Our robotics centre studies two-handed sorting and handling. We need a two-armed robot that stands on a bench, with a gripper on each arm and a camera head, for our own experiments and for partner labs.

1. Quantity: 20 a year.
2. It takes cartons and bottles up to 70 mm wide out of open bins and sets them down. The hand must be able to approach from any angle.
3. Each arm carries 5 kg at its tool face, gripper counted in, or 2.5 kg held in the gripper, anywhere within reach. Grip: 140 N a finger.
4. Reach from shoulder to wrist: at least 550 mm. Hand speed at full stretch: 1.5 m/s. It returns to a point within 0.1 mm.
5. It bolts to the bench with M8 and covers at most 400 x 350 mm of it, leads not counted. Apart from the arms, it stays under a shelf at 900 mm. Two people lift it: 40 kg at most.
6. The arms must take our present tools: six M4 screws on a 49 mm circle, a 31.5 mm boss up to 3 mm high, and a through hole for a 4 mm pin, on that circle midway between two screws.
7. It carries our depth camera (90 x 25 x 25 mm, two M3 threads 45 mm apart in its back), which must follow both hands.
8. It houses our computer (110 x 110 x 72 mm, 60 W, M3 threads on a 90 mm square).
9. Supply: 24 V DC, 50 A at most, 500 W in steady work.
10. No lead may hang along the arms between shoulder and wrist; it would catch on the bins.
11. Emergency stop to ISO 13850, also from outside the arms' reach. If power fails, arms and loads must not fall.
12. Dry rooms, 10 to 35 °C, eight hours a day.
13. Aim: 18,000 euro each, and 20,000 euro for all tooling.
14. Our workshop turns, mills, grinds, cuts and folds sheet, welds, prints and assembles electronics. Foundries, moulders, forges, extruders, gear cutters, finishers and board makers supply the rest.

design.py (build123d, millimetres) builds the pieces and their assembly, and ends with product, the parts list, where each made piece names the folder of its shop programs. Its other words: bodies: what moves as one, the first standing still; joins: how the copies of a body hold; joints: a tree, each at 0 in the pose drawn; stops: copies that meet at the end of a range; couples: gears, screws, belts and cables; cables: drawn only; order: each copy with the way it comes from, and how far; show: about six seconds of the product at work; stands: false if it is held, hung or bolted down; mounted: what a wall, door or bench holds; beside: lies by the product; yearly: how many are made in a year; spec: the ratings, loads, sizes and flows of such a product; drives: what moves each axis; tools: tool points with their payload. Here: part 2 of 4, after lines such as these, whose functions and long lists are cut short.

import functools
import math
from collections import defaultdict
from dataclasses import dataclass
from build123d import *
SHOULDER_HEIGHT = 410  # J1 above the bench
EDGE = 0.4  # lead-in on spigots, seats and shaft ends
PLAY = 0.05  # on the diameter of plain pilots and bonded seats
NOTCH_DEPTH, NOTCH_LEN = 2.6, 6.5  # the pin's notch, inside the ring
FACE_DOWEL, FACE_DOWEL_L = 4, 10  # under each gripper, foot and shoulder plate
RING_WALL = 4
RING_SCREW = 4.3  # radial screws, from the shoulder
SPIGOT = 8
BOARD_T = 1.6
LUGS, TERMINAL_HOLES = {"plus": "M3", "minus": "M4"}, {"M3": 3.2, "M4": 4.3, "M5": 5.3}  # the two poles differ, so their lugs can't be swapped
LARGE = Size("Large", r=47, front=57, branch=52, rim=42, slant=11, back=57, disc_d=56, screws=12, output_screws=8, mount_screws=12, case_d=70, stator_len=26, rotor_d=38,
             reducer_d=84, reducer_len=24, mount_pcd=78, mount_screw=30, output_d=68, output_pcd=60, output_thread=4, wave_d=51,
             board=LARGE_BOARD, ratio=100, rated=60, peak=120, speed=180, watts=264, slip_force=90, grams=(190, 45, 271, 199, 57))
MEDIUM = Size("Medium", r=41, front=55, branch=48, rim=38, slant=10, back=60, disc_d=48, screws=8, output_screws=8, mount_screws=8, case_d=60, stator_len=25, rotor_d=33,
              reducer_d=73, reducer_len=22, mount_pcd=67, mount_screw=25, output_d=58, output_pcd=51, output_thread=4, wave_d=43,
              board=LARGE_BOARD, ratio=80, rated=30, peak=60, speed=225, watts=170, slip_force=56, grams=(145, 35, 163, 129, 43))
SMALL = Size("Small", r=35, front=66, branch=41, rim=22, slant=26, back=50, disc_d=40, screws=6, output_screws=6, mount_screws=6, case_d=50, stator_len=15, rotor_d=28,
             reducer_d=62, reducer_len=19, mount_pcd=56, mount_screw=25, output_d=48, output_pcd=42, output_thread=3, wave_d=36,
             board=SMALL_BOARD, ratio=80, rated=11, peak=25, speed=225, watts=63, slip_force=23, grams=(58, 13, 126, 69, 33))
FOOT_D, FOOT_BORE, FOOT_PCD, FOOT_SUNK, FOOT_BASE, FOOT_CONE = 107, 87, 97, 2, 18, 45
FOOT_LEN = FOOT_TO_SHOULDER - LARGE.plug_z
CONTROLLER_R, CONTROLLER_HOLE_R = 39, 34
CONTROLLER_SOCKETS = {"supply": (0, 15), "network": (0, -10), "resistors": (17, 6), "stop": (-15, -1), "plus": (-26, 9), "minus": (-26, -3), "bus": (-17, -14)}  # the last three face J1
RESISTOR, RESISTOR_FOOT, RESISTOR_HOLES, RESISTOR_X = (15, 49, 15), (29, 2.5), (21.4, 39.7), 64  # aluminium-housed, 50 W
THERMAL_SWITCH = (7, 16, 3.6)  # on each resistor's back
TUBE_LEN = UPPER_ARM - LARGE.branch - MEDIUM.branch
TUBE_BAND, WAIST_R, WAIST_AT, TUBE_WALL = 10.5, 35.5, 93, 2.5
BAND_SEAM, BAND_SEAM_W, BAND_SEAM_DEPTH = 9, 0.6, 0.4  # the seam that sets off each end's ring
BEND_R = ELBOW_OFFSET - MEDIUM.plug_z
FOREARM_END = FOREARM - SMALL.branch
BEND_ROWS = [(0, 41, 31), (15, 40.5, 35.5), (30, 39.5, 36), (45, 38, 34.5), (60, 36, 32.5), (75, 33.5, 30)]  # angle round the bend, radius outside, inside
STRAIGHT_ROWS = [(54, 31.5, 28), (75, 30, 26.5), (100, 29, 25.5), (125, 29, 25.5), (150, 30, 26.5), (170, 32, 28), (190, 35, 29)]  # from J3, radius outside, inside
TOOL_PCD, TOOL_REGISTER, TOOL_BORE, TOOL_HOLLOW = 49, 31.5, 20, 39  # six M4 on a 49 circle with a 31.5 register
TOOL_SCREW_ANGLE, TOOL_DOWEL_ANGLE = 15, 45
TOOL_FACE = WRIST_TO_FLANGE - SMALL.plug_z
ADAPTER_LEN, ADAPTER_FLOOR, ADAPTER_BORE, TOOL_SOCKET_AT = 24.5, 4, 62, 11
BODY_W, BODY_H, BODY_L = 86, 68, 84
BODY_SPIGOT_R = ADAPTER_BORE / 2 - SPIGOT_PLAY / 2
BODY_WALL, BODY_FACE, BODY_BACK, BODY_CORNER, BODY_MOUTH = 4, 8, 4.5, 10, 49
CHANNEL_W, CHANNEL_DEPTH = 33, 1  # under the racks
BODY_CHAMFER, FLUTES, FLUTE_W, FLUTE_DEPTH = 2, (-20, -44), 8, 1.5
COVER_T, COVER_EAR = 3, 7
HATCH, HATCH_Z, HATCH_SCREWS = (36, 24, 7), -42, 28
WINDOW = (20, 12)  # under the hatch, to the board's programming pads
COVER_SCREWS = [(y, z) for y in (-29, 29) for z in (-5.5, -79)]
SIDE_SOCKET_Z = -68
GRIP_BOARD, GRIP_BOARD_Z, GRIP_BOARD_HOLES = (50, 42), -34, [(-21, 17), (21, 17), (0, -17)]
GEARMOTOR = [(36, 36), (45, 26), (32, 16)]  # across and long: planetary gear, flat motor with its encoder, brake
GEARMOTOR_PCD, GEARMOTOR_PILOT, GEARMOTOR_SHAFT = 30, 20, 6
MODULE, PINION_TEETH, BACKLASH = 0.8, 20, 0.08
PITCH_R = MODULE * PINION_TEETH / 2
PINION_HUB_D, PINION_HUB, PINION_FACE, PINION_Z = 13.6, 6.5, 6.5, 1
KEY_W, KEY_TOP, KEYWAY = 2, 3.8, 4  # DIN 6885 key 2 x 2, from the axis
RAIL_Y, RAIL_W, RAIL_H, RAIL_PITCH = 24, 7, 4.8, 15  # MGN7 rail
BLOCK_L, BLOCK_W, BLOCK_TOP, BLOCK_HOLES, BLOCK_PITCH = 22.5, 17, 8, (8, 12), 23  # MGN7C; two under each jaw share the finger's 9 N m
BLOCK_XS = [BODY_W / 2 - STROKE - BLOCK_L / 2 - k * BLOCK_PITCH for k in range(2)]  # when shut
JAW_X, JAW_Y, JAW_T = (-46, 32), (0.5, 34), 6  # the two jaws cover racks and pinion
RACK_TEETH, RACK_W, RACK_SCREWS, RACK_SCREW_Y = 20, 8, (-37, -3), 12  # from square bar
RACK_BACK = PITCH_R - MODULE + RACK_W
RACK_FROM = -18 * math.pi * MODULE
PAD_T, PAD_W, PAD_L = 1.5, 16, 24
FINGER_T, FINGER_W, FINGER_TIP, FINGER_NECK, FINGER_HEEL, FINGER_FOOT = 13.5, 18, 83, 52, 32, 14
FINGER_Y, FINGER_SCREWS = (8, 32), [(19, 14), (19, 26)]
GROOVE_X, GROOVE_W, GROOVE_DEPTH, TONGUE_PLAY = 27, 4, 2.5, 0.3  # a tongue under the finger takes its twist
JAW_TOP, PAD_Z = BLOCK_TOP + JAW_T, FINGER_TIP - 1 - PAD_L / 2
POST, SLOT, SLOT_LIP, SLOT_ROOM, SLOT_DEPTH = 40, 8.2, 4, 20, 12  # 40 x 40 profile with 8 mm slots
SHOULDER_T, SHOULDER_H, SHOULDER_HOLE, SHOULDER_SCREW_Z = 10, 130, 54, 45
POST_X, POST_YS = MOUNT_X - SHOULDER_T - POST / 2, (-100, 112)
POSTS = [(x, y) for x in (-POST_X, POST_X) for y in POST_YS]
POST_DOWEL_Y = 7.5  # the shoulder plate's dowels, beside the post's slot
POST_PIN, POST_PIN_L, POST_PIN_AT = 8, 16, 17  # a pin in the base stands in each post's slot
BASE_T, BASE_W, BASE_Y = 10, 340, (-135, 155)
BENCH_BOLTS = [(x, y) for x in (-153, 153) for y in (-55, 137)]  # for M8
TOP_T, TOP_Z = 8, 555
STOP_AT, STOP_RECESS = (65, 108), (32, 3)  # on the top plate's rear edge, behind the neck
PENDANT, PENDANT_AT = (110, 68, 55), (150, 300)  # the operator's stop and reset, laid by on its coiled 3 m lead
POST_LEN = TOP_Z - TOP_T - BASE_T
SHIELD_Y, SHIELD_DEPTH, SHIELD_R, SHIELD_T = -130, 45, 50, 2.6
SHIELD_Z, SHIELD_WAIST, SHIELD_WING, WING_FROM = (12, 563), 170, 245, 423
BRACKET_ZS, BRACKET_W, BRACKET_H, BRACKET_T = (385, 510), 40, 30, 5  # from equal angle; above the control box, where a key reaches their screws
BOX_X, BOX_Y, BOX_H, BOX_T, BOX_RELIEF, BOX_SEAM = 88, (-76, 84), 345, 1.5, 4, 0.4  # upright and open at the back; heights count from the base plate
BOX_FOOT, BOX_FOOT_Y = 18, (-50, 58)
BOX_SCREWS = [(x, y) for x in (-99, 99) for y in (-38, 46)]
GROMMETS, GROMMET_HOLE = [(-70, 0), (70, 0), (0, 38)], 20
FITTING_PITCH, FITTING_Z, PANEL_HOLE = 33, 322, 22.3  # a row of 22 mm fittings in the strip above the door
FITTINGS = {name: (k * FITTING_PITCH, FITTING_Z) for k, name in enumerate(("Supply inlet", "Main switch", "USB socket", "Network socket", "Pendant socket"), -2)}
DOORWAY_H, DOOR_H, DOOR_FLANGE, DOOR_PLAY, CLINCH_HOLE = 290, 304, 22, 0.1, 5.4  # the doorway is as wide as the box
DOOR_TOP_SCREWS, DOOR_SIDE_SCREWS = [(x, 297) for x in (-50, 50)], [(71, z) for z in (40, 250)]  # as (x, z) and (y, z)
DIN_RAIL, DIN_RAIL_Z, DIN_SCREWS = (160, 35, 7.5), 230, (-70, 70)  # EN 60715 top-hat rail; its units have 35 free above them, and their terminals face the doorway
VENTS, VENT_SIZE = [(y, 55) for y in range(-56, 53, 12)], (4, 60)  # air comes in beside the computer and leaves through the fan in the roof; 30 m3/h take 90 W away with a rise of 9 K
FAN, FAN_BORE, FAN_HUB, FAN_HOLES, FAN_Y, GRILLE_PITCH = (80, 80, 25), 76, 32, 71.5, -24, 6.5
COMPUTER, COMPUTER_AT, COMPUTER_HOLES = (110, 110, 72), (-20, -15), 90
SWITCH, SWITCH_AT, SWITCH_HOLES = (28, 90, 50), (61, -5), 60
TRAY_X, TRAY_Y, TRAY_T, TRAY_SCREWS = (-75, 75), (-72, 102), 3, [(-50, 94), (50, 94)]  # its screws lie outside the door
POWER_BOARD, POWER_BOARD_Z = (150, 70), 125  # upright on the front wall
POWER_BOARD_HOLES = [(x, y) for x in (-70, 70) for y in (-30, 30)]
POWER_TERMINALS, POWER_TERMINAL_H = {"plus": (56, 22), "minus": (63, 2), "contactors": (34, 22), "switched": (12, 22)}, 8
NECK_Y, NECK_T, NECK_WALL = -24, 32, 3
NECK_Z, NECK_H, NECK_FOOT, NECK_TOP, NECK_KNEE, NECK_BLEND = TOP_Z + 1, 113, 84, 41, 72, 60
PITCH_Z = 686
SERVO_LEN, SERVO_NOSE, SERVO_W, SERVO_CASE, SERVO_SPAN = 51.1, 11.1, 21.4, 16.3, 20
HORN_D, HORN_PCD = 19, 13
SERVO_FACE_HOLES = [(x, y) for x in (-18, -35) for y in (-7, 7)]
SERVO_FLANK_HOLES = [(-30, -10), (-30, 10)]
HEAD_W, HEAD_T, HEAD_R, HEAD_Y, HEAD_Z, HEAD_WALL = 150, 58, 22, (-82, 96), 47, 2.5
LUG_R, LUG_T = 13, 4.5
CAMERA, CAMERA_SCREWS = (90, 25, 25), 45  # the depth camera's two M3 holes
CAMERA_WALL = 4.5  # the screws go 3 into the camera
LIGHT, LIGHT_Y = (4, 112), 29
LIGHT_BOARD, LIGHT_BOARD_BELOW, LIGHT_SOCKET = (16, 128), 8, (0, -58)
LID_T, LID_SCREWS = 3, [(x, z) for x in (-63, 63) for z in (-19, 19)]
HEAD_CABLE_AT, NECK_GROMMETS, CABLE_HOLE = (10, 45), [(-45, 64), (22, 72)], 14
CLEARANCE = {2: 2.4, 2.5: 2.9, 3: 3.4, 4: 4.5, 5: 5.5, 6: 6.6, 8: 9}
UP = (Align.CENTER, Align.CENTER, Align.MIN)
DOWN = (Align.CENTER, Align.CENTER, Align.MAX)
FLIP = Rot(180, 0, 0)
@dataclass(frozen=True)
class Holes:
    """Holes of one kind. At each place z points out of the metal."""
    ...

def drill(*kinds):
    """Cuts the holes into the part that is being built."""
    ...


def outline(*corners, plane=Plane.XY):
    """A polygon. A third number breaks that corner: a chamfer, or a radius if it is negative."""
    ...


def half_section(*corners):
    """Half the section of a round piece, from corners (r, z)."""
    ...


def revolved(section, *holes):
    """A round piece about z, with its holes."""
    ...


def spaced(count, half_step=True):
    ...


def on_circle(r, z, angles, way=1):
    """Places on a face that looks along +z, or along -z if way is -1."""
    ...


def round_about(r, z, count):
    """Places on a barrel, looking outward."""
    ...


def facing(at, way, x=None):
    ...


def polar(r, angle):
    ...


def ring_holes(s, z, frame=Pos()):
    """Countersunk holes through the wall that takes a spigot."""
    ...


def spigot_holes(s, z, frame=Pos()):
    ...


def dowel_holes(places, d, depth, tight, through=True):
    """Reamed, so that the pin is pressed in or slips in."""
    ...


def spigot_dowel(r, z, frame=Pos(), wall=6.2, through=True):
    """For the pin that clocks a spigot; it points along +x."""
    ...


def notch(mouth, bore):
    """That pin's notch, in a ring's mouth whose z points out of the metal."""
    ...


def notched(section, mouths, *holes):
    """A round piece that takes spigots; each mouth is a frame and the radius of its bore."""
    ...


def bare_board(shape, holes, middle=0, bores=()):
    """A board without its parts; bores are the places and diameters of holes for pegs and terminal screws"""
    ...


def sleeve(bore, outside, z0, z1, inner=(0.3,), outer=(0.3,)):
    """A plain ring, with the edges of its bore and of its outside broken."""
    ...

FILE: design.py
def make_screw(name):
    """ISO 4762 cap screws, ISO 10642 countersunk screws, ISO 4026 set screws and pan-head tapping screws."""
    kind, size = name.split()
    d, length = (float(v) for v in size.lstrip("M").split("x"))
    key = {2: 1.5, 2.5: 2, 2.9: 2, 3: 2.5, 4: 3, 5: 4, 6: 5, 8: 6}[d]
    tip = [(0, -length), (d / 2, -length, 0.12 * d)]
    if kind == "ISO4762":
        top, r = d, {2: 3.8, 2.5: 4.5, 3: 5.5, 4: 7, 5: 8.5, 6: 10}[d] / 2
        corners = [*tip, (d / 2, 0), (r, 0), (r, top, 0.1 * d), (0, top)]
    elif kind == "ISO10642":
        top, key, corners = 0, 0.65 * d, [*tip, (d / 2, -0.62 * d), (1.12 * d, 0), (0, 0)]
    elif kind == "ISO4026":
        top, key, corners = 0, d / 2, [*tip, (d / 2, 0), (0, 0)]
    else:
        top, corners = 2.4, [(0, -length), (0.3, -length), (d / 2, 2.3 - length), (d / 2, 0), (2.75, 0), (2.75, 2.4, 0.9), (0, 2.4)]
    with BuildPart() as screw:
        revolve(half_section(*corners), Axis.Z)
        with BuildSketch(Plane.XY.offset(top)):
            RegularPolygon(key / 2, 6, major_radius=False)
        extrude(amount=-0.5 * d, mode=Mode.SUBTRACT)
    return screw.part


# ================================================================== foot, upper arm, forearm, tool flange
def foot_section():
    """z runs from the mounting face to J1's output flange."""
    s, base, end, neck = LARGE, FOOT_D / 2 - PLAY / 2, FOOT_LEN + SPIGOT, LARGE.r - RING_WALL - 6
    return half_section((FOOT_BORE / 2, -FOOT_SUNK, EDGE), (base, -FOOT_SUNK, EDGE), (base, FOOT_BASE), (s.r, FOOT_CONE), (s.r, FOOT_LEN, EDGE),
                        (s.spigot_r, FOOT_LEN), (s.spigot_r, end, EDGE), (neck, end, EDGE), (neck, FOOT_LEN - 2), (FOOT_BORE / 2, FOOT_LEN - 8))


def foot_holes():
    return [Holes(on_circle(FOOT_PCD / 2, -FOOT_SUNK, spaced(6), -1), 5, 11, tap=True, through=False), spigot_holes(LARGE, FOOT_LEN + RING_SCREW),
            dowel_holes(on_circle(FOOT_PCD / 2, -FOOT_SUNK, [0], -1), FACE_DOWEL, 6, False, through=False), spigot_dowel(LARGE.spigot_r, FOOT_LEN + RING_SCREW, Rot(0, 0, 180))]


def make_foot():
    return revolved(foot_section(), *foot_holes())


def controller_holes():
    return [polar(CONTROLLER_HOLE_R, a) for a in spaced(4)]


def make_controller_board():
    jack = CONTROLLER_SOCKETS["network"]
    pegs = [((jack[0] + x, jack[1] - 3), 3.2) for x in (-5.7, 5.7)]  # the RJ45 jack's
    return bare_board(CONTROLLER_R, controller_holes(), bores=pegs + [(CONTROLLER_SOCKETS[wire], TERMINAL_HOLES[size]) for wire, size in LUGS.items()])


def resistor_places(z):
    return [Pos(side * RESISTOR_HOLES[0] / 2, side * RESISTOR_HOLES[1] / 2, z) for side in (-1, 1)]


def make_resistor():
    """A braking resistor, with a foot at two corners and a tag at each end."""
    with BuildPart() as resistor:
        Box(*RESISTOR, align=UP)
        fillet(resistor.edges().filter_by(Axis.Y).group_by(Axis.Z)[-1], 4)
        with Locations(*resistor_places(0)):
            Box(RESISTOR_FOOT[0] - RESISTOR_HOLES[0], RESISTOR[1] - RESISTOR_HOLES[1], RESISTOR_FOOT[1], align=UP)
        with Locations((0, 0, RESISTOR[2] / 2)):
            Cylinder(1.5, RESISTOR[1] + 20, rotation=(90, 0, 0))
        drill(Holes(resistor_places(RESISTOR_FOOT[1]), 3.2, RESISTOR_FOOT[1]))
    return resistor.part


def make_thermal_switch():
    with BuildPart() as switch:
        Box(*THERMAL_SWITCH, align=UP)
        fillet(switch.edges().filter_by(Axis.Y).group_by(Axis.Z)[-1], 1)
    return switch.part


def upper_arm_section():
    """A waisted tube, z from J2's branch to J3's; each end takes a spigot."""
    a, b, end = LARGE.r, MEDIUM.r, TUBE_LEN
    waist = WAIST_R - TUBE_WALL
    seam = lambda r, z: [(r, z + BAND_SEAM_W), (r - BAND_SEAM_DEPTH, z + BAND_SEAM_W), (r - BAND_SEAM_DEPTH, z), (r, z)]
    with BuildSketch(Plane.XZ) as section:
        with BuildLine():
            Polyline((a, TUBE_BAND), *seam(a, BAND_SEAM), (a, EDGE), (a - EDGE, 0), (a - RING_WALL + EDGE, 0), (a - RING_WALL, EDGE), (a - RING_WALL, TUBE_BAND + 1.5))
            RadiusArc((a - RING_WALL, TUBE_BAND + 1.5), (waist, WAIST_AT - 2), 325)
            Line((waist, WAIST_AT - 2), (waist, WAIST_AT + 2))
            RadiusArc((waist, WAIST_AT + 2), (b - RING_WALL, end - TUBE_BAND - 1.5), 360)
            Polyline((b - RING_WALL, end - TUBE_BAND - 1.5), (b - RING_WALL, end - EDGE), (b - RING_WALL + EDGE, end), (b - EDGE, end), (b, end - EDGE),
                     *seam(b, end - BAND_SEAM - BAND_SEAM_W), (b, end - TUBE_BAND))
            ThreePointArc((b, end - TUBE_BAND), (WAIST_R, WAIST_AT), (a, TUBE_BAND))
        make_face()
    return section.sketch


def upper_arm_holes():
    return [ring_holes(LARGE, RING_SCREW), ring_holes(MEDIUM, TUBE_LEN - RING_SCREW)]


UPPER_ARM_MOUTHS = [(FLIP, LARGE.r - RING_WALL), (Pos(0, 0, TUBE_LEN), MEDIUM.r - RING_WALL)]


def make_upper_arm():
    return notched(upper_arm_section(), UPPER_ARM_MOUTHS, *upper_arm_holes())


@functools.cache
def forearm_loft(inside):
    """The cranked body, or the room in it. It rises along z from J3's output flange, and ends along x."""
    rows = [(Pos(BEND_R, 0, 0) * Rot(0, a, 0) * Pos(-BEND_R, 0, 0), radii) for a, *radii in BEND_ROWS] + [(Pos(x, 0, BEND_R) * Rot(0, 90, 0), radii) for x, *radii in STRAIGHT_ROWS]
    with BuildPart() as body:
        for at, radii in rows:
            with BuildSketch(Plane(at)):
                Circle(radii[inside])
        loft()
    return body.part


FOREARM_MOUTH = Pos(FOREARM_END, 0, BEND_R) * Rot(0, 90, 0)


def forearm_ends(stock=0):
    """The spigot for J3 and the socket for J4, as half sections about z; the socket's stands at FOREARM_MOUTH."""
    throat, band, (_, _, neck), bore = BEND_ROWS[0][2], STRAIGHT_ROWS[-1][0] - FOREARM_END, STRAIGHT_ROWS[-1], SMALL.r - RING_WALL - stock
    spigot = half_section((throat, 0), (throat, -SPIGOT - stock), (MEDIUM.spigot_r + stock, -SPIGOT - stock, EDGE), (MEDIUM.spigot_r + stock, 0))
    socket = half_section((neck, band), (SMALL.r, band), (SMALL.r, stock), (bore, stock, EDGE), (bore, band + 0.5), (neck, band + 0.5))
    return spigot, socket


def forearm_holes():
    return [spigot_holes(MEDIUM, -RING_SCREW), ring_holes(SMALL, -RING_SCREW, FOREARM_MOUTH), spigot_dowel(MEDIUM.spigot_r, -RING_SCREW)]


def make_forearm():
    spigot, socket = forearm_ends()
    with BuildPart() as forearm:
        add(forearm_loft(False))
        add(forearm_loft(True), mode=Mode.SUBTRACT)
        revolve(spigot, Axis.Z)
        with Locations(FOREARM_MOUTH):
            add(Solid.revolve(socket.face(), 360, Axis.Z))
        extrude(notch(FOREARM_MOUTH, SMALL.r - RING_WALL), amount=NOTCH_LEN, dir=(-1, 0, 0), mode=Mode.SUBTRACT)
        with Locations(FOREARM_MOUTH * Pos(0, 0, -BAND_SEAM)):
            add(sleeve(2 * (SMALL.r - BAND_SEAM_DEPTH - 0.1), 2 * SMALL.r + 2, -BAND_SEAM_W / 2, BAND_SEAM_W / 2, (), ()), mode=Mode.SUBTRACT)
        drill(*forearm_holes())
    return forearm.part


def tool_flange_section():
    """z = 0 is the tool face."""
    s, shoulder = SMALL, -TOOL_FACE
    back, heads = shoulder - SPIGOT, s.output_pcd / 2 + 3.5  # a recess clears the output screws
    return half_section((TOOL_BORE / 2, -6, EDGE), (TOOL_HOLLOW / 2, -6), (TOOL_HOLLOW / 2, back + 1.2), (heads, back + 1.2), (heads, back), (s.spigot_r, back, EDGE), (s.spigot_r, shoulder), (s.r, shoulder, EDGE), (s.r, 0, EDGE),
                        (TOOL_REGISTER / 2, 0, EDGE), (TOOL_REGISTER / 2, -4), (TOOL_BORE / 2, -4, EDGE))


def tool_places(z):
    return on_circle(TOOL_PCD / 2, z, [TOOL_SCREW_ANGLE + a for a in spaced(6, False)])


def tool_flange_holes():
    radial = spigot_holes(SMALL, -TOOL_FACE - RING_SCREW)
    return [Holes(tool_places(0), 4, 8, tap=True, through=False), Holes(radial.places, 3, 7, tap=True, through=False),
            dowel_holes(on_circle(TOOL_PCD / 2, 0, [TOOL_DOWEL_ANGLE]), FACE_DOWEL, 6.5, True, through=False), spigot_dowel(SMALL.spigot_r, -TOOL_FACE - RING_SCREW, wall=5, through=False)]


def make_tool_flange():
    return revolved(tool_flange_section(), *tool_flange_holes())


# ================================================================== gripper
def gripper_adapter_section():
    """z = 0 lies on the tool face."""
    r, cup, register = SMALL.r, ADAPTER_BORE / 2, TOOL_REGISTER / 2 - PLAY / 2
    return half_section((TOOL_BORE / 2, -3, EDGE), (register, -3, EDGE), (register, 0), (r, 0, EDGE), (r, ADAPTER_LEN, EDGE), (cup, ADAPTER_LEN, EDGE), (cup, ADAPTER_FLOOR), (TOOL_BORE / 2, ADAPTER_FLOOR, 1))


TOOL_SOCKET = facing((0, SMALL.r, TOOL_SOCKET_AT), (0, 1, 0))


def gripper_adapter_holes():
    wall = SMALL.r - ADAPTER_BORE / 2
    return [Holes(tool_places(ADAPTER_FLOOR), CLEARANCE[4], ADAPTER_FLOOR), Holes(round_about(SMALL.r, ADAPTER_LEN - RING_SCREW, 4), CLEARANCE[3], wall, sink=7.1), Holes([TOOL_SOCKET], 8, wall + 0.3, tap=True, fine=1),
            dowel_holes(on_circle(TOOL_PCD / 2, ADAPTER_FLOOR, [TOOL_DOWEL_ANGLE]), FACE_DOWEL, ADAPTER_FLOOR, False)]


ADAPTER_MOUTH = Pos(0, 0, ADAPTER_LEN), ADAPTER_BORE / 2


def make_gripper_adapter():
    return notched(gripper_adapter_section(), [ADAPTER_MOUTH], *gripper_adapter_holes())


def body_outline():
    """Seen along the jaws' travel, as (y, z): two flutes run across each broad side."""
    h = BODY_H / 2
    flutes = [p for z in FLUTES for p in ((h, z + FLUTE_W), (h - FLUTE_DEPTH, z + FLUTE_W / 2, -10), (h - FLUTE_DEPTH, z - FLUTE_W / 2, -10), (h, z - FLUTE_W))]
    side = [(h, 0, BODY_CHAMFER), *flutes, (h, -BODY_L, EDGE)]
    return outline(*side, *[(-y, *rest) for y, *rest in side[::-1]], plane=Plane.YZ)


def body_pocket():
    with BuildSketch(Plane.YZ) as pocket:
        with Locations((0, (BODY_BACK - BODY_FACE - BODY_L) / 2)):
            RectangleRounded(BODY_H - 2 * BODY_WALL, BODY_L - BODY_FACE - BODY_BACK, BODY_CORNER)
    return pocket.sketch


def rail_places(z, y=0):
    return [Pos((k - 2.5) * RAIL_PITCH, y, z) for k in range(6)]


def cover_places(side, out=0):
    return [facing((side * (BODY_W / 2 + out), y, z), (side, 0, 0)) for y, z in COVER_SCREWS]


def body_holes():
    """Rails, gear motor, the two covers, and round the spigot."""
    return [Holes(rail_places(0, RAIL_Y) + rail_places(0, -RAIL_Y), 2, 4.5, tap=True, through=False),
            Holes(on_circle(GEARMOTOR_PCD / 2, 0, spaced(4)), CLEARANCE[3], BODY_FACE, seat=(6, 3.5)),
            *[Holes(cover_places(side), 2.5, 8, tap=True, through=False) for side in (-1, 1)],
            Holes(round_about(BODY_SPIGOT_R, -BODY_L - RING_SCREW, 4), 3, (ADAPTER_BORE - BODY_MOUTH) / 2, tap=True),
            spigot_dowel(BODY_SPIGOT_R, -BODY_L - RING_SCREW, wall=(ADAPTER_BORE - BODY_MOUTH) / 2)]


def make_gripper_body():
    with BuildPart() as body:
        extrude(body_outline(), amount=BODY_W / 2, both=True)
        with Locations((0, 0, -BODY_L)):
            Cylinder(BODY_SPIGOT_R, SPIGOT, align=DOWN)
        chamfer(body.edges().group_by(Axis.Z)[0], EDGE)
        extrude(body_pocket(), amount=BODY_W / 2, both=True, mode=Mode.SUBTRACT)
        with Locations((0, 0, -BODY_L - SPIGOT)):
            Cylinder(BODY_MOUTH / 2, SPIGOT + BODY_BACK + 2, align=UP, mode=Mode.SUBTRACT)
        Cylinder(GEARMOTOR_PILOT / 2, BODY_FACE, align=DOWN, mode=Mode.SUBTRACT)
        Box(BODY_W, CHANNEL_W, CHANNEL_DEPTH, align=DOWN, mode=Mode.SUBTRACT)
        drill(*body_holes())
    return body.part


def cover_outline(wired):
    """Flat, as (y, z) of the gripper. Its two ears stop the slides."""
    h, near, far = BODY_H / 2, CHANNEL_W / 2, 2 * RAIL_Y - CHANNEL_W / 2
    side = [(near, -CHANNEL_DEPTH), (near, COVER_EAR, -1), (far, COVER_EAR, -1), (far, 0), (h, 0, BODY_CHAMFER), (h, -BODY_L, EDGE)]
    with BuildSketch() as cover:
        add(outline(*side, *[(-y, *rest) for y, *rest in side[::-1]]))
        if wired:
            with Locations((0, HATCH_Z)):
                RectangleRounded(*WINDOW, 3, mode=Mode.SUBTRACT)
    return cover.sketch


def hatch_places(z):
    return [Pos(side * HATCH_SCREWS / 2, HATCH_Z, z) for side in (-1, 1)]


def cover_holes(wired):
    """The wired cover also carries the board, the hatch and the socket."""
    screws = Holes([Pos(y, z, COVER_T) for y, z in COVER_SCREWS], CLEARANCE[2.5], COVER_T)
    return [screws] + wired * [Holes([Pos(y, GRIP_BOARD_Z + z, COVER_T) for y, z in GRIP_BOARD_HOLES] + hatch_places(COVER_T), 2.5, COVER_T, tap=True),
                               Holes([Pos(0, SIDE_SOCKET_Z, COVER_T)], 8, COVER_T, tap=True, fine=1)]


def make_gripper_cover(wired):
    with BuildPart() as cover:
        extrude(cover_outline(wired), amount=COVER_T, dir=(0, 0, 1))
        drill(*cover_holes(wired))
    return cover.part


def hatch_holes():
    return Holes(hatch_places(COVER_T + HATCH[2]), CLEARANCE[2.5], HATCH[2], seat=(5, 3.8))


def make_hatch():
    """The raised lid on the wired cover, in that cover's frame."""
    with BuildPart() as hatch:
        with BuildSketch(Plane.XY.offset(COVER_T)):
            with Locations((0, HATCH_Z)):
                RectangleRounded(*HATCH[:2], 3)
        extrude(amount=HATCH[2])
        chamfer(hatch.edges().group_by(Axis.Z)[-1], 0.8)
        with Locations((0, HATCH_Z, COVER_T)):
            Box(*WINDOW, HATCH[2] - 2, align=UP, mode=Mode.SUBTRACT)
        drill(hatch_holes())
    return hatch.part


def make_gripper_board():
    return bare_board(GRIP_BOARD, GRIP_BOARD_HOLES)


def block_places(z):
    return [Pos(x * BLOCK_HOLES[0] / 2, y * BLOCK_HOLES[1] / 2, z) for x in (-1, 1) for y in (-1, 1)]


def jaw_holes():
    return [Holes([Pos(x, RAIL_Y) * at for x in BLOCK_XS for at in block_places(JAW_TOP)], CLEARANCE[2], JAW_T, seat=(4.2, 2.2)),
            Holes([Pos(x, RACK_SCREW_Y, JAW_TOP) for x in RACK_SCREWS], CLEARANCE[2.5], JAW_T, seat=(4.8, 2.7)),
            Holes([Pos(x, y, JAW_TOP) for x, y in FINGER_SCREWS], 3, JAW_T, tap=True)]


def jaw_outline():
    return outline(*[(JAW_X[i], JAW_Y[k], -2) for i, k in ((0, 0), (1, 0), (1, 1), (0, 1))], plane=Plane.XY.offset(BLOCK_TOP))


def make_jaw():
    """Drawn shut, like rack and finger."""
    with BuildPart() as jaw:
        extrude(jaw_outline(), amount=JAW_T)
        with Locations((GROOVE_X, 0, JAW_TOP)):
            Box(GROOVE_W, 2 * JAW_Y[1], GROOVE_DEPTH, align=DOWN, mode=Mode.SUBTRACT)
        drill(*jaw_holes())
    return jaw.part


def rack_holes():
    return Holes([Pos(x, RACK_SCREW_Y, BLOCK_TOP) for x in RACK_SCREWS], 2.5, RACK_W, tap=True)


def make_rack():
    pitch, flank, tip, root = math.pi * MODULE, math.tan(math.radians(20)), PITCH_R - MODULE, PITCH_R + 1.25 * MODULE
    half = lambda y: (pitch + BACKLASH) / 4 - (y - PITCH_R) * flank  # of a gap
    with BuildPart() as rack:
        with Locations((RACK_FROM - pitch / 2, tip, BLOCK_TOP - RACK_W)):
            Box((RACK_TEETH + 1) * pitch, RACK_BACK - tip, RACK_W, align=(Align.MIN, Align.MIN, Align.MIN))
        with BuildSketch():
            with Locations(*[(RACK_FROM + k * pitch, 0) for k in range(RACK_TEETH + 1)]):
                Polygon((-half(tip), tip), (half(tip), tip), (half(root), root), (-half(root), root), align=None)
        extrude(amount=BLOCK_TOP, mode=Mode.SUBTRACT)
        drill(rack_holes())
    return rack.part

def pinion_section():
    """The blank; z = 0 is the foot of its teeth."""
    bore, tip = GEARMOTOR_SHAFT / 2 + 0.01, PITCH_R + MODULE
    return half_section((bore, -PINION_HUB, 0.3), (PINION_HUB_D / 2, -PINION_HUB, 0.3), (PINION_HUB_D / 2, 0), (tip, 0), (tip, PINION_FACE), (bore, PINION_FACE, 0.3))


def pinion_holes():
    """The set screw only keeps the pinion from sliding; the key carries the torque."""
    return Holes([facing((-PINION_HUB_D / 2, 0, -PINION_HUB / 2), (-1, 0, 0))], 3, PINION_HUB_D / 2 - GEARMOTOR_SHAFT / 2 + 0.3, tap=True)


def make_pinion():
    """Involute teeth at 20 degrees; one stands on +x."""
    base, root, tip = PITCH_R * math.cos(math.radians(20)), PITCH_R - 1.25 * MODULE, PITCH_R + MODULE + 0.1
    involute = lambda r: math.tan(math.acos(base / r)) - math.acos(base / r)
    half = lambda r: math.degrees((math.pi * MODULE + BACKLASH) / (4 * PITCH_R) - involute(PITCH_R) + involute(max(r, base)))  # of a gap
    flank = lambda way: [polar(r, way * half(r)) for r in (base, (base + tip) / 2, tip)]
    with BuildSketch() as gap:
        with BuildLine():
            for way in (-1, 1):
                ThreePointArc(*flank(way))
            Polyline(flank(1)[0], polar(root, half(root)), polar(root, -half(root)), flank(-1)[0])
            Line(flank(1)[2], flank(-1)[2])
        make_face()
    with BuildPart() as pinion:
        revolve(pinion_section(), Axis.Z)
        with BuildSketch():
            with PolarLocations(0, PINION_TEETH, spaced(PINION_TEETH)[0]):
                add(gap.sketch)
        extrude(amount=PINION_FACE, mode=Mode.SUBTRACT)
        Box(KEYWAY, KEY_W, 2 * max(PINION_HUB, PINION_FACE), align=(Align.MIN, Align.CENTER, Align.CENTER), mode=Mode.SUBTRACT)
        drill(pinion_holes())
    return pinion.part


def make_finger():
    """A blade that is cranked from its jaw to the middle plane, on a thick foot with a tongue."""
    w, (near, far), back = FINGER_W / 2, FINGER_Y, PAD_T + FINGER_T
    with BuildPart() as finger:
        extrude(outline((near, JAW_TOP), (far, JAW_TOP), (far, FINGER_HEEL, -3), (w, FINGER_NECK, -10), (w, FINGER_TIP, -4), (-w, FINGER_TIP, -4), (-w, JAW_TOP + 4, -2), plane=Plane.YZ.offset(PAD_T)), amount=FINGER_T, dir=(1, 0, 0))
        extrude(outline((back, JAW_TOP), (JAW_X[1], JAW_TOP), (JAW_X[1], JAW_TOP + FINGER_FOOT, 4), (back, JAW_TOP + FINGER_FOOT), plane=Plane.XZ.offset(-near)), amount=far - near, dir=(0, 1, 0))
        with Locations((GROOVE_X, (near + far) / 2, JAW_TOP)):
            Box(GROOVE_W - TONGUE_PLAY, far - near, GROOVE_DEPTH - TONGUE_PLAY, align=DOWN)
        extrude(outline((back + 0.1, FINGER_TIP - 12), (back + 0.1, FINGER_TIP), (back - 4, FINGER_TIP), plane=Plane.XZ), amount=w, both=True, mode=Mode.SUBTRACT)
        drill(Holes([Pos(x, y, JAW_TOP + FINGER_FOOT) for x, y in FINGER_SCREWS], CLEARANCE[3], FINGER_FOOT))
    return finger.part


def pad_outline():
    with BuildSketch() as pad:
        RectangleRounded(PAD_W, PAD_L, 3)
    return pad.sketch


def make_pad():
    with BuildPart() as pad:
        extrude(pad_outline(), amount=PAD_T)
    return pad.part


# ------------------------------------------------------------------ bought for the gripper
def gearmotor_holes():
    return Holes(on_circle(GEARMOTOR_PCD / 2, 0, spaced(4)), 3, 7, tap=True, through=False)


def make_gearmotor():
    """The brake reaches into the bore of the gripper body's spigot."""
    (gear_d, gear), (motor_d, motor), (brake_d, brake) = GEARMOTOR
    pilot, bore, back = GEARMOTOR_PILOT / 2 - PLAY / 2, GEARMOTOR_SHAFT / 2 + 0.03, -gear - motor
    return revolved(half_section((0, back - brake), (brake_d / 2, back - brake, 1), (brake_d / 2, back), (motor_d / 2, back, 1), (motor_d / 2, -gear, 1), (gear_d / 2, -gear), (gear_d / 2, 0, EDGE),
                                 (pilot, 0), (pilot, 2, EDGE), (bore, 2), (bore, -12), (0, -12)), gearmotor_holes())


def make_gearmotor_shaft():
    """With its key, as sold."""
    with BuildPart() as shaft:
        with Locations((0, 0, -11.9)):
            Cylinder(GEARMOTOR_SHAFT / 2, 27, align=UP)
        with Locations((0, 0, 4)):
            Box(KEY_TOP, KEY_W - 0.02, 10, align=(Align.MIN, Align.CENTER, Align.MIN))
    return shaft.part


def rail_outline(grow=0):
    """With a ball groove in each flank."""
    w, top = RAIL_W / 2 + grow, RAIL_H + grow
    side = [(w, 0), (w, 2.4), (w - 0.8, 3.2), (w, 4), (w, top)]
    return outline(*side, *[(-y, z) for y, z in side[::-1]], plane=Plane.YZ)


def rail_holes():
    return Holes(rail_places(RAIL_H), CLEARANCE[2], RAIL_H, seat=(4.2, 2.3))


def make_rail():
    with BuildPart() as rail:
        extrude(rail_outline(), amount=BODY_W / 2 - 0.2, both=True)
        drill(rail_holes())
    return rail.part


def block_holes():
    return Holes(block_places(BLOCK_TOP), 2, 2.5, tap=True, through=False)


def make_slide_block():
    with BuildPart() as block:
        with Locations((0, 0, BLOCK_TOP)):
            Box(BLOCK_L, BLOCK_W, BLOCK_TOP - 1.5, align=DOWN)
        extrude(rail_outline(0.03), amount=BLOCK_L, both=True, mode=Mode.SUBTRACT)
        drill(block_holes())
    return block.part


def make_socket():
    return revolved(half_section((3, -4), (4, -4), (4, 0), (5.5, 0), (5.5, 7, 0.5), (4.5, 7), (4.5, 12, 1), (3, 12)))


# ================================================================== frame
def post_outline():
    h, slot, room = POST / 2, SLOT / 2, SLOT_ROOM / 2
    groove = outline((h, slot), (h - SLOT_LIP, slot), (h - SLOT_LIP, room), (h - SLOT_LIP - 2, room), (h - SLOT_DEPTH, slot), (h - SLOT_DEPTH, -slot),
                     (h - SLOT_LIP - 2, -room), (h - SLOT_LIP, -room), (h - SLOT_LIP, -slot), (h, -slot))
    with BuildSketch() as section:
        RectangleRounded(POST, POST, 3)
        with PolarLocations(0, 4):
            add(groove, mode=Mode.SUBTRACT)
        with GridLocations(POST - 10, POST - 10, 2, 2):
            Rectangle(5.5, 5.5, mode=Mode.SUBTRACT)
        Circle(6.75 / 2, mode=Mode.SUBTRACT)
    return section.sketch


def post_holes():
    """Its two ends; and a dowel hole in each lip of the outer slot, so that one post serves both sides."""
    return [Holes([FLIP, Pos(0, 0, POST_LEN)], 8, 22, tap=True, through=False),
            dowel_holes([facing((POST / 2, side * POST_DOWEL_Y, SHOULDER_HEIGHT - BASE_T), (1, 0, 0)) for side in (-1, 1)], FACE_DOWEL, SLOT_LIP, True)]


def make_post():
    with BuildPart() as post:
        extrude(post_outline(), amount=POST_LEN)
        drill(*post_holes())
    return post.part


def make_slot_nut():
    """z = 0 is the post's face. A sprung ball in its back bears on the slot's floor, so it stays where it is put."""
    with BuildPart() as nut:
        side = [(3.9, -0.8), (3.9, -SLOT_LIP), (7.5, -SLOT_LIP), (7.5, -7), (4.5, -10)]
        extrude(outline(*side, *[(-y, z) for y, z in side[::-1]], plane=Plane.YZ), amount=9, both=True)
        with Locations((6, 0, 2.5 - SLOT_DEPTH)):
            Sphere(2.5)
        drill(Holes([Pos(0, 0, -0.8)], 6, 9.2))
    return nut.part


def base_outline():
    return outline(*[(x * BASE_W / 2, BASE_Y[k], -10) for x, k in ((-1, 0), (1, 0), (1, 1), (-1, 1))])


def computer_holes():
    return [(x * COMPUTER_HOLES / 2, y * COMPUTER_HOLES / 2) for x in (-1, 1) for y in (-1, 1)]


def switch_holes():
    return [(0, y * SWITCH_HOLES / 2) for y in (-1, 1)]


def base_holes():
    """Posts; bench bolts; control box and tray; the posts' pins."""
    return [Holes([Pos(*p) * FLIP for p in POSTS], CLEARANCE[8], BASE_T, sink=18.3),
            Holes([Pos(*p) * FLIP for p in BENCH_BOLTS], CLEARANCE[8], BASE_T),
            Holes([Pos(*p) * FLIP for p in BOX_SCREWS], 4, BASE_T, tap=True), Holes([Pos(*p) * FLIP for p in TRAY_SCREWS], 3, BASE_T, tap=True),
            dowel_holes([Pos(x, y - math.copysign(POST_PIN_AT, y)) * FLIP for x, y in POSTS], POST_PIN, BASE_T, True)]


def make_base_plate():
    with BuildPart() as base:
        extrude(base_outline(), amount=BASE_T)
        drill(*base_holes())
    return base.part


PAN_SERVO = Pos(0, NECK_Y, TOP_Z - TOP_T - SERVO_CASE) * Rot(0, 0, -90)


def top_outline():
    """It fills the top of the shield, and carries the neck."""
    wing, front, x, rim = SHIELD_WING - SHIELD_T - 3, SHIELD_Y + SHIELD_T + 1, POST_X + POST / 2, SHIELD_Y + SHIELD_DEPTH
    side = [(wing, front, -44), (wing, rim + 5, -1), (x, rim + 5, -20), (x, POST_YS[1] + POST / 2, -3)]
    with BuildSketch() as plate:
        add(outline(*side, *[(-x, *rest) for x, *rest in side[::-1]]))
        with Locations((0, NECK_Y)):
            Circle(HORN_D / 2 + 1.5, mode=Mode.SUBTRACT)
        with Locations(*NECK_GROMMETS):
            Circle(GROMMET_HOLE / 2, mode=Mode.SUBTRACT)
        with Locations(STOP_AT):
            Circle(PANEL_HOLE / 2, mode=Mode.SUBTRACT)
    return plate.sketch


def top_holes():
    return [Holes([Pos(*p, TOP_T) for p in POSTS], CLEARANCE[8], TOP_T, sink=18.3),
            Holes([Pos(y, NECK_Y - x, TOP_T) for x, y in SERVO_FACE_HOLES], CLEARANCE[2.5], TOP_T, seat=(4.8, 3))]


def make_top_plate():
    with BuildPart() as top:
        extrude(top_outline(), amount=TOP_T, dir=(0, 0, 1))
        with Locations((*STOP_AT, TOP_T)):
            Cylinder(STOP_RECESS[0] / 2, STOP_RECESS[1], align=DOWN, mode=Mode.SUBTRACT)
        drill(*top_holes())
    return top.part


def shoulder_outline():
    """x runs along the frame's y, and z = 0 is the arm's mounting face."""
    a, b, h = POST_YS[0] - POST / 2, POST_YS[1] + POST / 2, SHOULDER_H / 2
    return outline((a, -h, -4), (b, -h, -4), (b, h, -4), (a, h, -4), plane=Plane.XY.offset(-SHOULDER_T))


RESISTORS = [Pos(side * RESISTOR_X, 0, -SHOULDER_T) * FLIP for side in (-1, 1)]  # on the plate's inner face, which takes their heat


def shoulder_holes():
    """Posts, foot, controller board, braking resistors; the foot's dowel and the posts'."""
    return [Holes([Pos(x, y, 0) for x in POST_YS for y in (-SHOULDER_SCREW_Z, SHOULDER_SCREW_Z)], CLEARANCE[6], SHOULDER_T, seat=(11, 4)),
            Holes(on_circle(FOOT_PCD / 2, -FOOT_SUNK, spaced(6)), CLEARANCE[5], SHOULDER_T - FOOT_SUNK),
            Holes([Pos(*p, -FOOT_SUNK) for p in controller_holes()], 2.5, 5, tap=True, through=False),
            Holes([at * hole for at in RESISTORS for hole in resistor_places(0)], 3, 6.5, tap=True, through=False),
            dowel_holes(on_circle(FOOT_PCD / 2, -FOOT_SUNK, [0]), FACE_DOWEL, SHOULDER_T - FOOT_SUNK, True), dowel_holes([Pos(x + POST_DOWEL_Y, 0, 0) for x in POST_YS], FACE_DOWEL, SHOULDER_T, False)]


def make_shoulder_plate():
    with BuildPart() as plate:
        extrude(shoulder_outline(), amount=SHOULDER_T)
        Cylinder(FOOT_D / 2, FOOT_SUNK, align=DOWN, mode=Mode.SUBTRACT)
        Cylinder(SHOULDER_HOLE / 2, SHOULDER_T, align=DOWN, mode=Mode.SUBTRACT)
        drill(*shoulder_holes())
    return plate.part


@functools.cache
def shield_body(inset):
    """The solid that the shield's outside, or with an inset its inside, lies on; it runs past the trim."""
    waist, wing, low, high = SHIELD_WAIST - inset, SHIELD_WING - inset, SHIELD_Z[0] - 40, SHIELD_Z[1] + 40
    knee = WING_FROM + inset * math.tan(math.radians(22.5))
    side = [(waist, low), (waist, knee, -20 - inset), (wing, knee + wing - waist, -60 + inset), (wing, high)]
    with BuildPart() as body:
        extrude(outline(*side, *[(-x, *rest) for x, *rest in side[::-1]], plane=Plane.XZ.offset(-SHIELD_Y - inset)), amount=SHIELD_R + 10, dir=(0, 1, 0))
        fillet([e for e in body.edges().group_by(Axis.Y)[0] if low + 1 < e.center().Z < high - 1], SHIELD_R - inset)
    return body.part


def make_shield():
    with BuildPart() as shield:
        add(shield_body(0))
        add(shield_body(SHIELD_T), mode=Mode.SUBTRACT)
        with Locations((0, SHIELD_Y, SHIELD_Z[0])):
            Box(3 * SHIELD_WING, 2 * SHIELD_DEPTH, SHIELD_Z[1] - SHIELD_Z[0], align=UP, mode=Mode.INTERSECT)
    return shield.part


BRACKET_REACH = POST_YS[0] - SHIELD_Y - SHIELD_T


def bracket_holes():
    return Holes([facing((BRACKET_T, BRACKET_REACH, 0), (1, 0, 0))], CLEARANCE[6], BRACKET_T)


def make_shield_bracket():
    """An angle: one leg is bonded to the shield (y = 0), the other screwed to a post (x = 0)."""
    with BuildPart() as bracket:
        extrude(outline((0, 0), (BRACKET_W, 0), (BRACKET_W, BRACKET_T), (BRACKET_T, BRACKET_T), (BRACKET_T, BRACKET_W), (0, BRACKET_W)), amount=BRACKET_H / 2, both=True)
        drill(bracket_holes())
    return bracket.part


# ================================================================== control box
def channel(half, face, edge):
    """A U of sheet, seen from above: its outside lies at y = face, and its legs end at y = edge."""
    inner = face + math.copysign(BOX_T, edge - face)
    return outline((-half, edge), (-half, face, -2 * BOX_T), (half, face, -2 * BOX_T), (half, edge), (half - BOX_T, edge), (half - BOX_T, inner, -BOX_T), (BOX_T - half, inner, -BOX_T), (BOX_T - half, edge))


def grille():
    """Slots over the fan, too narrow for a finger."""
    with BuildSketch() as slots:
        for x in (k * GRILLE_PITCH for k in range(-5, 6)):
            with Locations((x, 0)):
                SlotOverall(2 * math.sqrt((FAN_BORE / 2) ** 2 - x ** 2), VENT_SIZE[0], rotation=90)
    return slots.sketch


def make_control_box():
    """From one blank: the front wall, two sides with feet, and the roof with a strip for the fittings. z = 0 is the base plate."""
    t, (front, rear), eaves = BOX_T, BOX_Y, BOX_H - BOX_RELIEF
    roof = [(front, eaves), (front, BOX_H, -2 * t), (rear, BOX_H, -2 * t), (rear, DOORWAY_H), (rear - t, DOORWAY_H), (rear - t, BOX_H - t, -t), (front + t, BOX_H - t, -t), (front + t, eaves)]
    foot = [(BOX_X + BOX_FOOT, 0), (BOX_X - t, 0, -2 * t), (BOX_X - t, BOX_RELIEF), (BOX_X, BOX_RELIEF), (BOX_X, t, -t), (BOX_X + BOX_FOOT, t)]
    with BuildPart() as box:
        extrude(Plane.XY.offset(BOX_RELIEF) * channel(BOX_X, front, rear - t), amount=eaves - BOX_RELIEF, dir=(0, 0, 1))
        extrude(outline(*roof, plane=Plane.YZ), amount=BOX_X - t - BOX_SEAM, both=True)
        for side in (-1, 1):
            with Locations((side * BOX_X, front, eaves)):
                Box(2 * BOX_RELIEF, 2 * BOX_RELIEF, BOX_RELIEF, align=UP, mode=Mode.SUBTRACT)
            with Locations((side * (BOX_X - t / 2), front + BOX_RELIEF, eaves)):
                Box(t, rear - t - front - BOX_RELIEF, BOX_RELIEF, align=(Align.CENTER, Align.MIN, Align.MIN))
            extrude(outline(*[(side * x, *rest) for x, *rest in foot], plane=Plane.XZ.offset(-BOX_FOOT_Y[0])), amount=BOX_FOOT_Y[1] - BOX_FOOT_Y[0], dir=(0, 1, 0))
        with BuildSketch(Plane.YZ):
            with Locations(*VENTS):
                SlotOverall(VENT_SIZE[1], VENT_SIZE[0], rotation=90)
        extrude(amount=BOX_X, both=True, mode=Mode.SUBTRACT)
        extrude(Pos(0, FAN_Y, BOX_H) * grille(), amount=t, dir=(0, 0, -1), mode=Mode.SUBTRACT)
        drill(*box_holes())
    return box.part


def on_back(x, z):
    """A place on the box's back, looking out of it."""
    return facing((x, BOX_Y[1], z), (0, 1, 0), (-1, 0, 0))


def on_wall(x, z):
    """A place on the box's front wall, looking in."""
    return facing((x, BOX_Y[0] + BOX_T, z), (0, 1, 0), (-1, 0, 0))


def door_places(out=0):
    """The door's screws, on the box's outside; with `out`, on the door's."""
    sides = [facing((side * (BOX_X + DOOR_PLAY * bool(out)), y, z), (side, 0, 0)) for side in (-1, 1) for y, z in DOOR_SIDE_SCREWS]
    return [at * Pos(0, 0, out) for at in [on_back(*p) for p in DOOR_TOP_SCREWS] + sides]


def fan_places(z):
    return [Pos(x * FAN_HOLES / 2, y * FAN_HOLES / 2, z) for x in (-1, 1) for y in (-1, 1)]


def box_holes():
    """Screws for the feet, the rail, the power board and the fan; the door's clinch nuts; grommets; fittings."""
    outside = Pos(0, 0, -BOX_T) * FLIP
    return [Holes([Pos(*p, BOX_T) for p in BOX_SCREWS], CLEARANCE[4], BOX_T), Holes([on_wall(x, DIN_RAIL_Z) * outside for x in DIN_SCREWS], CLEARANCE[4], BOX_T),
            Holes([on_wall(0, POWER_BOARD_Z) * Pos(*p) * outside for p in POWER_BOARD_HOLES], CLEARANCE[2.5], BOX_T), Holes([Pos(0, FAN_Y) * at for at in fan_places(BOX_H)], CLEARANCE[4], BOX_T),
            Holes(door_places(), CLINCH_HOLE, BOX_T), Holes([Pos(*p, BOX_H) for p in GROMMETS], GROMMET_HOLE, BOX_T), Holes([on_back(*p) for p in FITTINGS.values()], PANEL_HOLE, BOX_T)]


def door_holes():
    return Holes(door_places(BOX_T), CLEARANCE[4], BOX_T)


def make_door():
    """It carries nothing, and ties roof and sides together. With it off, a straight driver reaches every terminal, and a hand every fuse and plug."""
    face = BOX_Y[1] + BOX_T
    with BuildPart() as door:
        extrude(Plane.XY.offset(BOX_RELIEF) * channel(BOX_X + DOOR_PLAY + BOX_T, face, face - DOOR_FLANGE), amount=DOOR_H - BOX_RELIEF, dir=(0, 0, 1))
        drill(door_holes())
    return door.part


def make_fan():
    """It blows along +z."""
    height = FAN[2]
    with BuildPart() as fan:
        Box(*FAN, align=UP)
        fillet(fan.edges().filter_by(Axis.Z), 4)
        Cylinder(FAN_BORE / 2, height, align=UP, mode=Mode.SUBTRACT)
        with Locations((0, 0, height)):
            Cylinder(FAN_HUB / 2, height - 2, align=DOWN)
            for angle in (-45, 45):
                Box(FAN_BORE + 2, 3, 2.5, rotation=(0, 0, angle), align=DOWN)
        with Locations((0, 0, height / 2)):
            with PolarLocations((FAN_HUB + FAN_BORE) / 4 - 2.5, 7):
                Box((FAN_BORE - FAN_HUB) / 2, 14, 1.2, rotation=(50, 0, 0))
        drill(Holes(fan_places(height), CLEARANCE[4], height))
    return fan.part


def make_din_rail():
    """z = 0 lies on the wall."""
    length, width, height = DIN_RAIL
    side = [(13.5, 0), (13.5, height - 1), (width / 2, height - 1), (width / 2, height), (12.5, height), (12.5, 1)]
    with BuildPart() as rail:
        extrude(outline(*side, *[(-y, z) for y, z in side[::-1]], plane=Plane.YZ), amount=length / 2, both=True)
        drill(Holes([Pos(x, 0, 1) for x in DIN_SCREWS], CLEARANCE[4], 1))
    return rail.part


def make_rail_unit(size):
    """Its sprung foot snaps behind the rail's lips; a row of terminals lies on each shoulder."""
    (width, height, depth), (_, rail, top) = size, DIN_RAIL
    foot = [(rail / 2 + 0.5, top - 3), (rail / 2 - 0.5, top - 1), (rail / 2, top - 1), (rail / 2, top)]
    with BuildPart() as unit:
        with Locations((0, 0, top - 3)):
            Box(width, height, depth, align=UP)
        extrude(outline(*foot, *[(-y, z) for y, z in foot[::-1]], plane=Plane.YZ), amount=width, both=True, mode=Mode.SUBTRACT)
        with Locations(*[(0, side * height / 2, top - 3 + depth) for side in (-1, 1)]):
            Box(width, 28, 15, align=DOWN, mode=Mode.SUBTRACT)
    return unit.part


def make_pendant():
    """With its reset button; the stop button's mushroom is a piece of the same unit."""
    with BuildPart() as pendant:
        Box(*PENDANT, align=UP)
        fillet(pendant.edges().filter_by(Axis.Z), 8)
        with Locations((PENDANT[0] / 4, 0, PENDANT[2])):
            Cylinder(14, 10, align=UP)
    return pendant.part


def make_mushroom():
    return revolved(half_section((0, 0), (14.5, 0), (14.5, 6), (9, 6), (9, 22), (20, 22), (20, 32, -4), (0, 32)))


def tray_outline():
    return outline(*[(TRAY_X[i], TRAY_Y[k], -5) for i, k in ((0, 0), (1, 0), (1, 1), (0, 1))])


def tray_holes():
    """From below into computer and switch; from above into the base plate."""
    units = [Pos(*COMPUTER_AT) * Pos(*p) for p in computer_holes()] + [Pos(*SWITCH_AT) * Pos(*p) for p in switch_holes()]
    return [Holes([at * FLIP for at in units], CLEARANCE[3], TRAY_T, sink=7.1), Holes([Pos(*p, TRAY_T) for p in TRAY_SCREWS], CLEARANCE[3], TRAY_T, sink=7.1)]


def make_tray():
    """With the door off, computer and switch slide out backward on it; the feed and the stop circuit stay wired."""
    with BuildPart() as tray:
        extrude(tray_outline(), amount=TRAY_T)
        drill(*tray_holes())
    return tray.part


def make_power_board():
    return bare_board(POWER_BOARD, POWER_BOARD_HOLES, bores=[(at, TERMINAL_HOLES["M5"]) for at in POWER_TERMINALS.values()])


def unit_holes(points):
    return Holes([Pos(*p) * FLIP for p in points], 3, 6, tap=True, through=False)


def make_computer():
    """Finned on top."""
    with BuildPart() as computer:
        Box(*COMPUTER, align=UP)
        fillet(computer.edges().filter_by(Axis.Z), 8)
        with Locations((0, 0, COMPUTER[2])):
            with GridLocations(8, 0, 11, 1):
                Box(4, COMPUTER[1], 6, align=DOWN, mode=Mode.SUBTRACT)
        drill(unit_holes(computer_holes()))
    return computer.part


def make_network_switch():
    with BuildPart() as switch:
        Box(*SWITCH, align=UP)
        with Locations((0, 0, SWITCH[2])):
            with GridLocations(0, 16, 1, 5):
                Box(12, 12, 2, align=DOWN, mode=Mode.SUBTRACT)
        drill(unit_holes(switch_holes()))
    return switch.part


def make_panel_fitting(head_d, head, behind):
    """A fitting with an M22 thread; z = 0 is the panel's face."""
    return revolved(half_section((0, -behind), (10, -behind), (10, -10), (11, -10), (11, 0), (14.5, 0), (14.5, 6), (9, 6), (9, head - 10), (head_d / 2, head - 10), (head_d / 2, head, -4), (0, head)))


def make_panel_socket(mouth, behind):
    """A feed-through with an M22 thread; z = 0 is the panel's face."""
    with BuildPart() as socket:
        revolve(half_section((0, -behind), (10, -behind), (10, -10), (11, -10), (11, 0), (14.5, 0), (14.5, 5, 1), (0, 5)), Axis.Z)
        with Locations((0, 0, 5)):
            Box(*mouth, 12, align=DOWN, mode=Mode.SUBTRACT)
    return socket.part


def make_nut(d, across, height):
    with BuildPart() as nut:
        with BuildSketch():
            RegularPolygon(across / 2, 6, major_radius=False)
            Circle(d / 2, mode=Mode.SUBTRACT)
        extrude(amount=height)
    return nut.part


def make_clinch_nut():
    """M4; z = 0 is the sheet's inner face."""
    return revolved(half_section((2, -0.9), (CLINCH_HOLE / 2, -0.9), (CLINCH_HOLE / 2, 0), (3.95, 0), (3.95, 2), (2, 2)))


def make_grommet(panel):
    """z = 0 is the panel's face."""
    r, lip = GROMMET_HOLE / 2, GROMMET_HOLE / 2 + 1
    return revolved(half_section((r - 2, -panel - 2), (lip, -panel - 2, 0.9), (lip, -panel), (r, -panel), (r, 0), (lip + 1, 0), (lip + 1, 2, -1), (r - 2, 2)))


# ================================================================== neck and head
PITCH_SERVO = facing((0, 0, PITCH_Z - NECK_Z), (1, 0, 0), (0, 0, 1))  # in the neck
NECK_BOSS = NECK_Z - (TOP_Z - TOP_T - SERVO_CASE + SERVO_SPAN)


def neck_outline(inset, top):
    side = [(NECK_FOOT - 2 * inset, inset), (NECK_TOP - inset, NECK_KNEE - inset / 3, -NECK_BLEND - inset), (NECK_TOP - inset, top)]
    return outline(*side, *[(-x, *rest) for x, *rest in side[::-1]], plane=Plane.XZ)


def horn_places(z, way=1):
    return on_circle(HORN_PCD / 2, z, spaced(4), way)


def neck_holes():
    """Down into the pan servo's horn; from behind into the pitch servo; for that servo's cable."""
    rear = lambda x, z: facing((x, NECK_T / 2, z), (0, 1, 0))
    return [Holes(horn_places(NECK_WALL), CLEARANCE[2.5], NECK_WALL + NECK_BOSS), Holes([rear(z, PITCH_Z - NECK_Z + x) for x, z in SERVO_FLANK_HOLES], CLEARANCE[2.5], (NECK_T - SERVO_W) / 2),
            Holes([rear(NECK_GROMMETS[1][0], 40)], CABLE_HOLE, NECK_WALL)]


def make_neck():
    """Hollow, with a socket for the pitch servo in its top and a boss for the pan servo's horn below."""
    socket_floor = PITCH_Z - NECK_Z - SERVO_LEN + SERVO_NOSE
    with BuildPart() as neck:
        extrude(neck_outline(0, NECK_H), amount=NECK_T / 2, both=True)
        fillet([e for e in neck.edges() if abs(e.center().Y) > NECK_T / 2 - 0.1 and 1 < e.center().Z < NECK_H - 1], 2)
        extrude(neck_outline(NECK_WALL, NECK_H - NECK_WALL), amount=NECK_T / 2 - NECK_WALL, both=True, mode=Mode.SUBTRACT)
        with Locations((0, 0, socket_floor)):
            Box(2 * (SERVO_CASE + NECK_WALL), NECK_T - 2, NECK_H - socket_floor, align=UP)
            with Locations((0, -0.2, 0)):
                Box(2 * SERVO_CASE + 0.6, SERVO_W + 0.4, NECK_H, align=UP, mode=Mode.SUBTRACT)
        Cylinder(HORN_D / 2, NECK_BOSS, align=DOWN)
        drill(*neck_holes())
    return neck.part


def head_section(inset, y):
    with BuildSketch(Plane.XZ.offset(-y)) as section:
        with Locations((0, HEAD_Z)):
            RectangleRounded(HEAD_W - 2 * inset, HEAD_T - 2 * inset, HEAD_R - inset)
    return section.sketch


def camera_places(y):
    return [facing((x * CAMERA_SCREWS / 2, y, HEAD_Z), (0, 1, 0)) for x in (-1, 1)]


def lid_places(y):
    return [facing((x, y, HEAD_Z + z), (0, 1, 0)) for x, z in LID_SCREWS]


def lug_places(side):
    return [facing((0, 0, 0), (side, 0, 0), (0, 0, 1)) * at for at in horn_places(SERVO_SPAN + 0.1 + LUG_T)]


LIGHT_BOARD_AT = Pos(0, HEAD_Y[1] - LID_T - 0.3 - LIGHT_BOARD[1] / 2, HEAD_Z + HEAD_T / 2 - LIGHT_BOARD_BELOW)


def make_head_shell():
    """A sleeve that is open at the back: camera pocket, light slot with rails under it, and two lugs for the servo."""
    (front, back), top, bottom = HEAD_Y, HEAD_Z + HEAD_T / 2, HEAD_Z - HEAD_T / 2
    with BuildPart() as shell:
        extrude(head_section(0, front), amount=back - front, dir=(0, 1, 0))
        fillet(shell.edges().group_by(Axis.Y)[0], 1.5)
        extrude(head_section(HEAD_WALL, front + HEAD_WALL), amount=back - front, dir=(0, 1, 0), mode=Mode.SUBTRACT)
        for grow, depth, mode in ((HEAD_WALL + 0.4, CAMERA[1] + CAMERA_WALL, Mode.ADD), (0.4, CAMERA[1], Mode.SUBTRACT)):
            with BuildSketch(Plane.XZ.offset(-front)):
                with Locations((0, HEAD_Z)):
                    SlotOverall(CAMERA[0] + 2 * grow, CAMERA[2] + 2 * grow)
            extrude(amount=-depth, mode=mode)
        with Locations(*lid_places(back - LID_T)):
            Cylinder(5, 14, align=DOWN)
        with Locations(LIGHT_BOARD_AT):
            with Locations((0, -1, -2)):
                Box(LIGHT_BOARD[0] + 5, LIGHT_BOARD[1] + 2, LIGHT_BOARD_BELOW + 0.5, align=UP)
            with Locations((0, 1, -0.1)):
                Box(LIGHT_BOARD[0] + 0.4, LIGHT_BOARD[1] + 2.4, BOARD_T + 0.3, align=UP, mode=Mode.SUBTRACT)
            with Locations((0, 1, -2)):
                Box(LIGHT_BOARD[0] - 3, LIGHT_BOARD[1] + 2.4, LIGHT_BOARD_BELOW + 2 - HEAD_WALL, align=UP, mode=Mode.SUBTRACT)
        with BuildSketch(Plane.XY.offset(top)):
            with Locations((0, LIGHT_Y)):
                SlotOverall(LIGHT[1] + 0.2, LIGHT[0] + 0.2, rotation=90)
        extrude(amount=-HEAD_WALL, mode=Mode.SUBTRACT)
        for side in (-1, 1):
            with BuildSketch(Plane.YZ.offset(side * (SERVO_SPAN + 0.1))):
                Circle(LUG_R)
                Polygon((-LUG_R, 0), (LUG_R, 0), (LUG_R + 5, bottom + 1), (-LUG_R - 5, bottom + 1), align=None)
            extrude(amount=side * LUG_T)
        drill(Holes(lug_places(-1) + lug_places(1), CLEARANCE[2.5], LUG_T), Holes(camera_places(front + CAMERA[1] + CAMERA_WALL), CLEARANCE[3], CAMERA_WALL),
              Holes([facing((34, front + CAMERA[1] + CAMERA_WALL, HEAD_Z), (0, 1, 0))], CABLE_HOLE, CAMERA_WALL), Holes(lid_places(back - LID_T), 2.3, 10, through=False),
              Holes([Pos(*HEAD_CABLE_AT, bottom) * FLIP], CABLE_HOLE, HEAD_WALL))
    return shell.part


def make_head_lid():
    """With slots that let the camera's warmth out."""
    with BuildPart() as lid:
        extrude(head_section(HEAD_WALL + 0.3, HEAD_Y[1]), amount=LID_T, dir=(0, -1, 0))
        with BuildSketch(Plane.XZ.offset(-HEAD_Y[1])):
            with Locations((0, HEAD_Z - 4)):
                with GridLocations(8, 0, 11, 1):
                    SlotOverall(26, 3, rotation=90)
        extrude(amount=LID_T, mode=Mode.SUBTRACT)
        drill(Holes(lid_places(HEAD_Y[1]), 3.2, LID_T))
    return lid.part


def diffuser_outline():
    with BuildSketch() as strip:
        SlotOverall(LIGHT[1], LIGHT[0], rotation=90)
    return strip.sketch


def make_diffuser():
    with BuildPart() as diffuser:
        extrude(diffuser_outline(), amount=HEAD_WALL)
    return diffuser.part


def make_light_board():
    return bare_board(LIGHT_BOARD, [])


def camera_holes():
    return Holes(camera_places(HEAD_Y[0] + CAMERA[1]), 3, 3.8, tap=True, through=False)
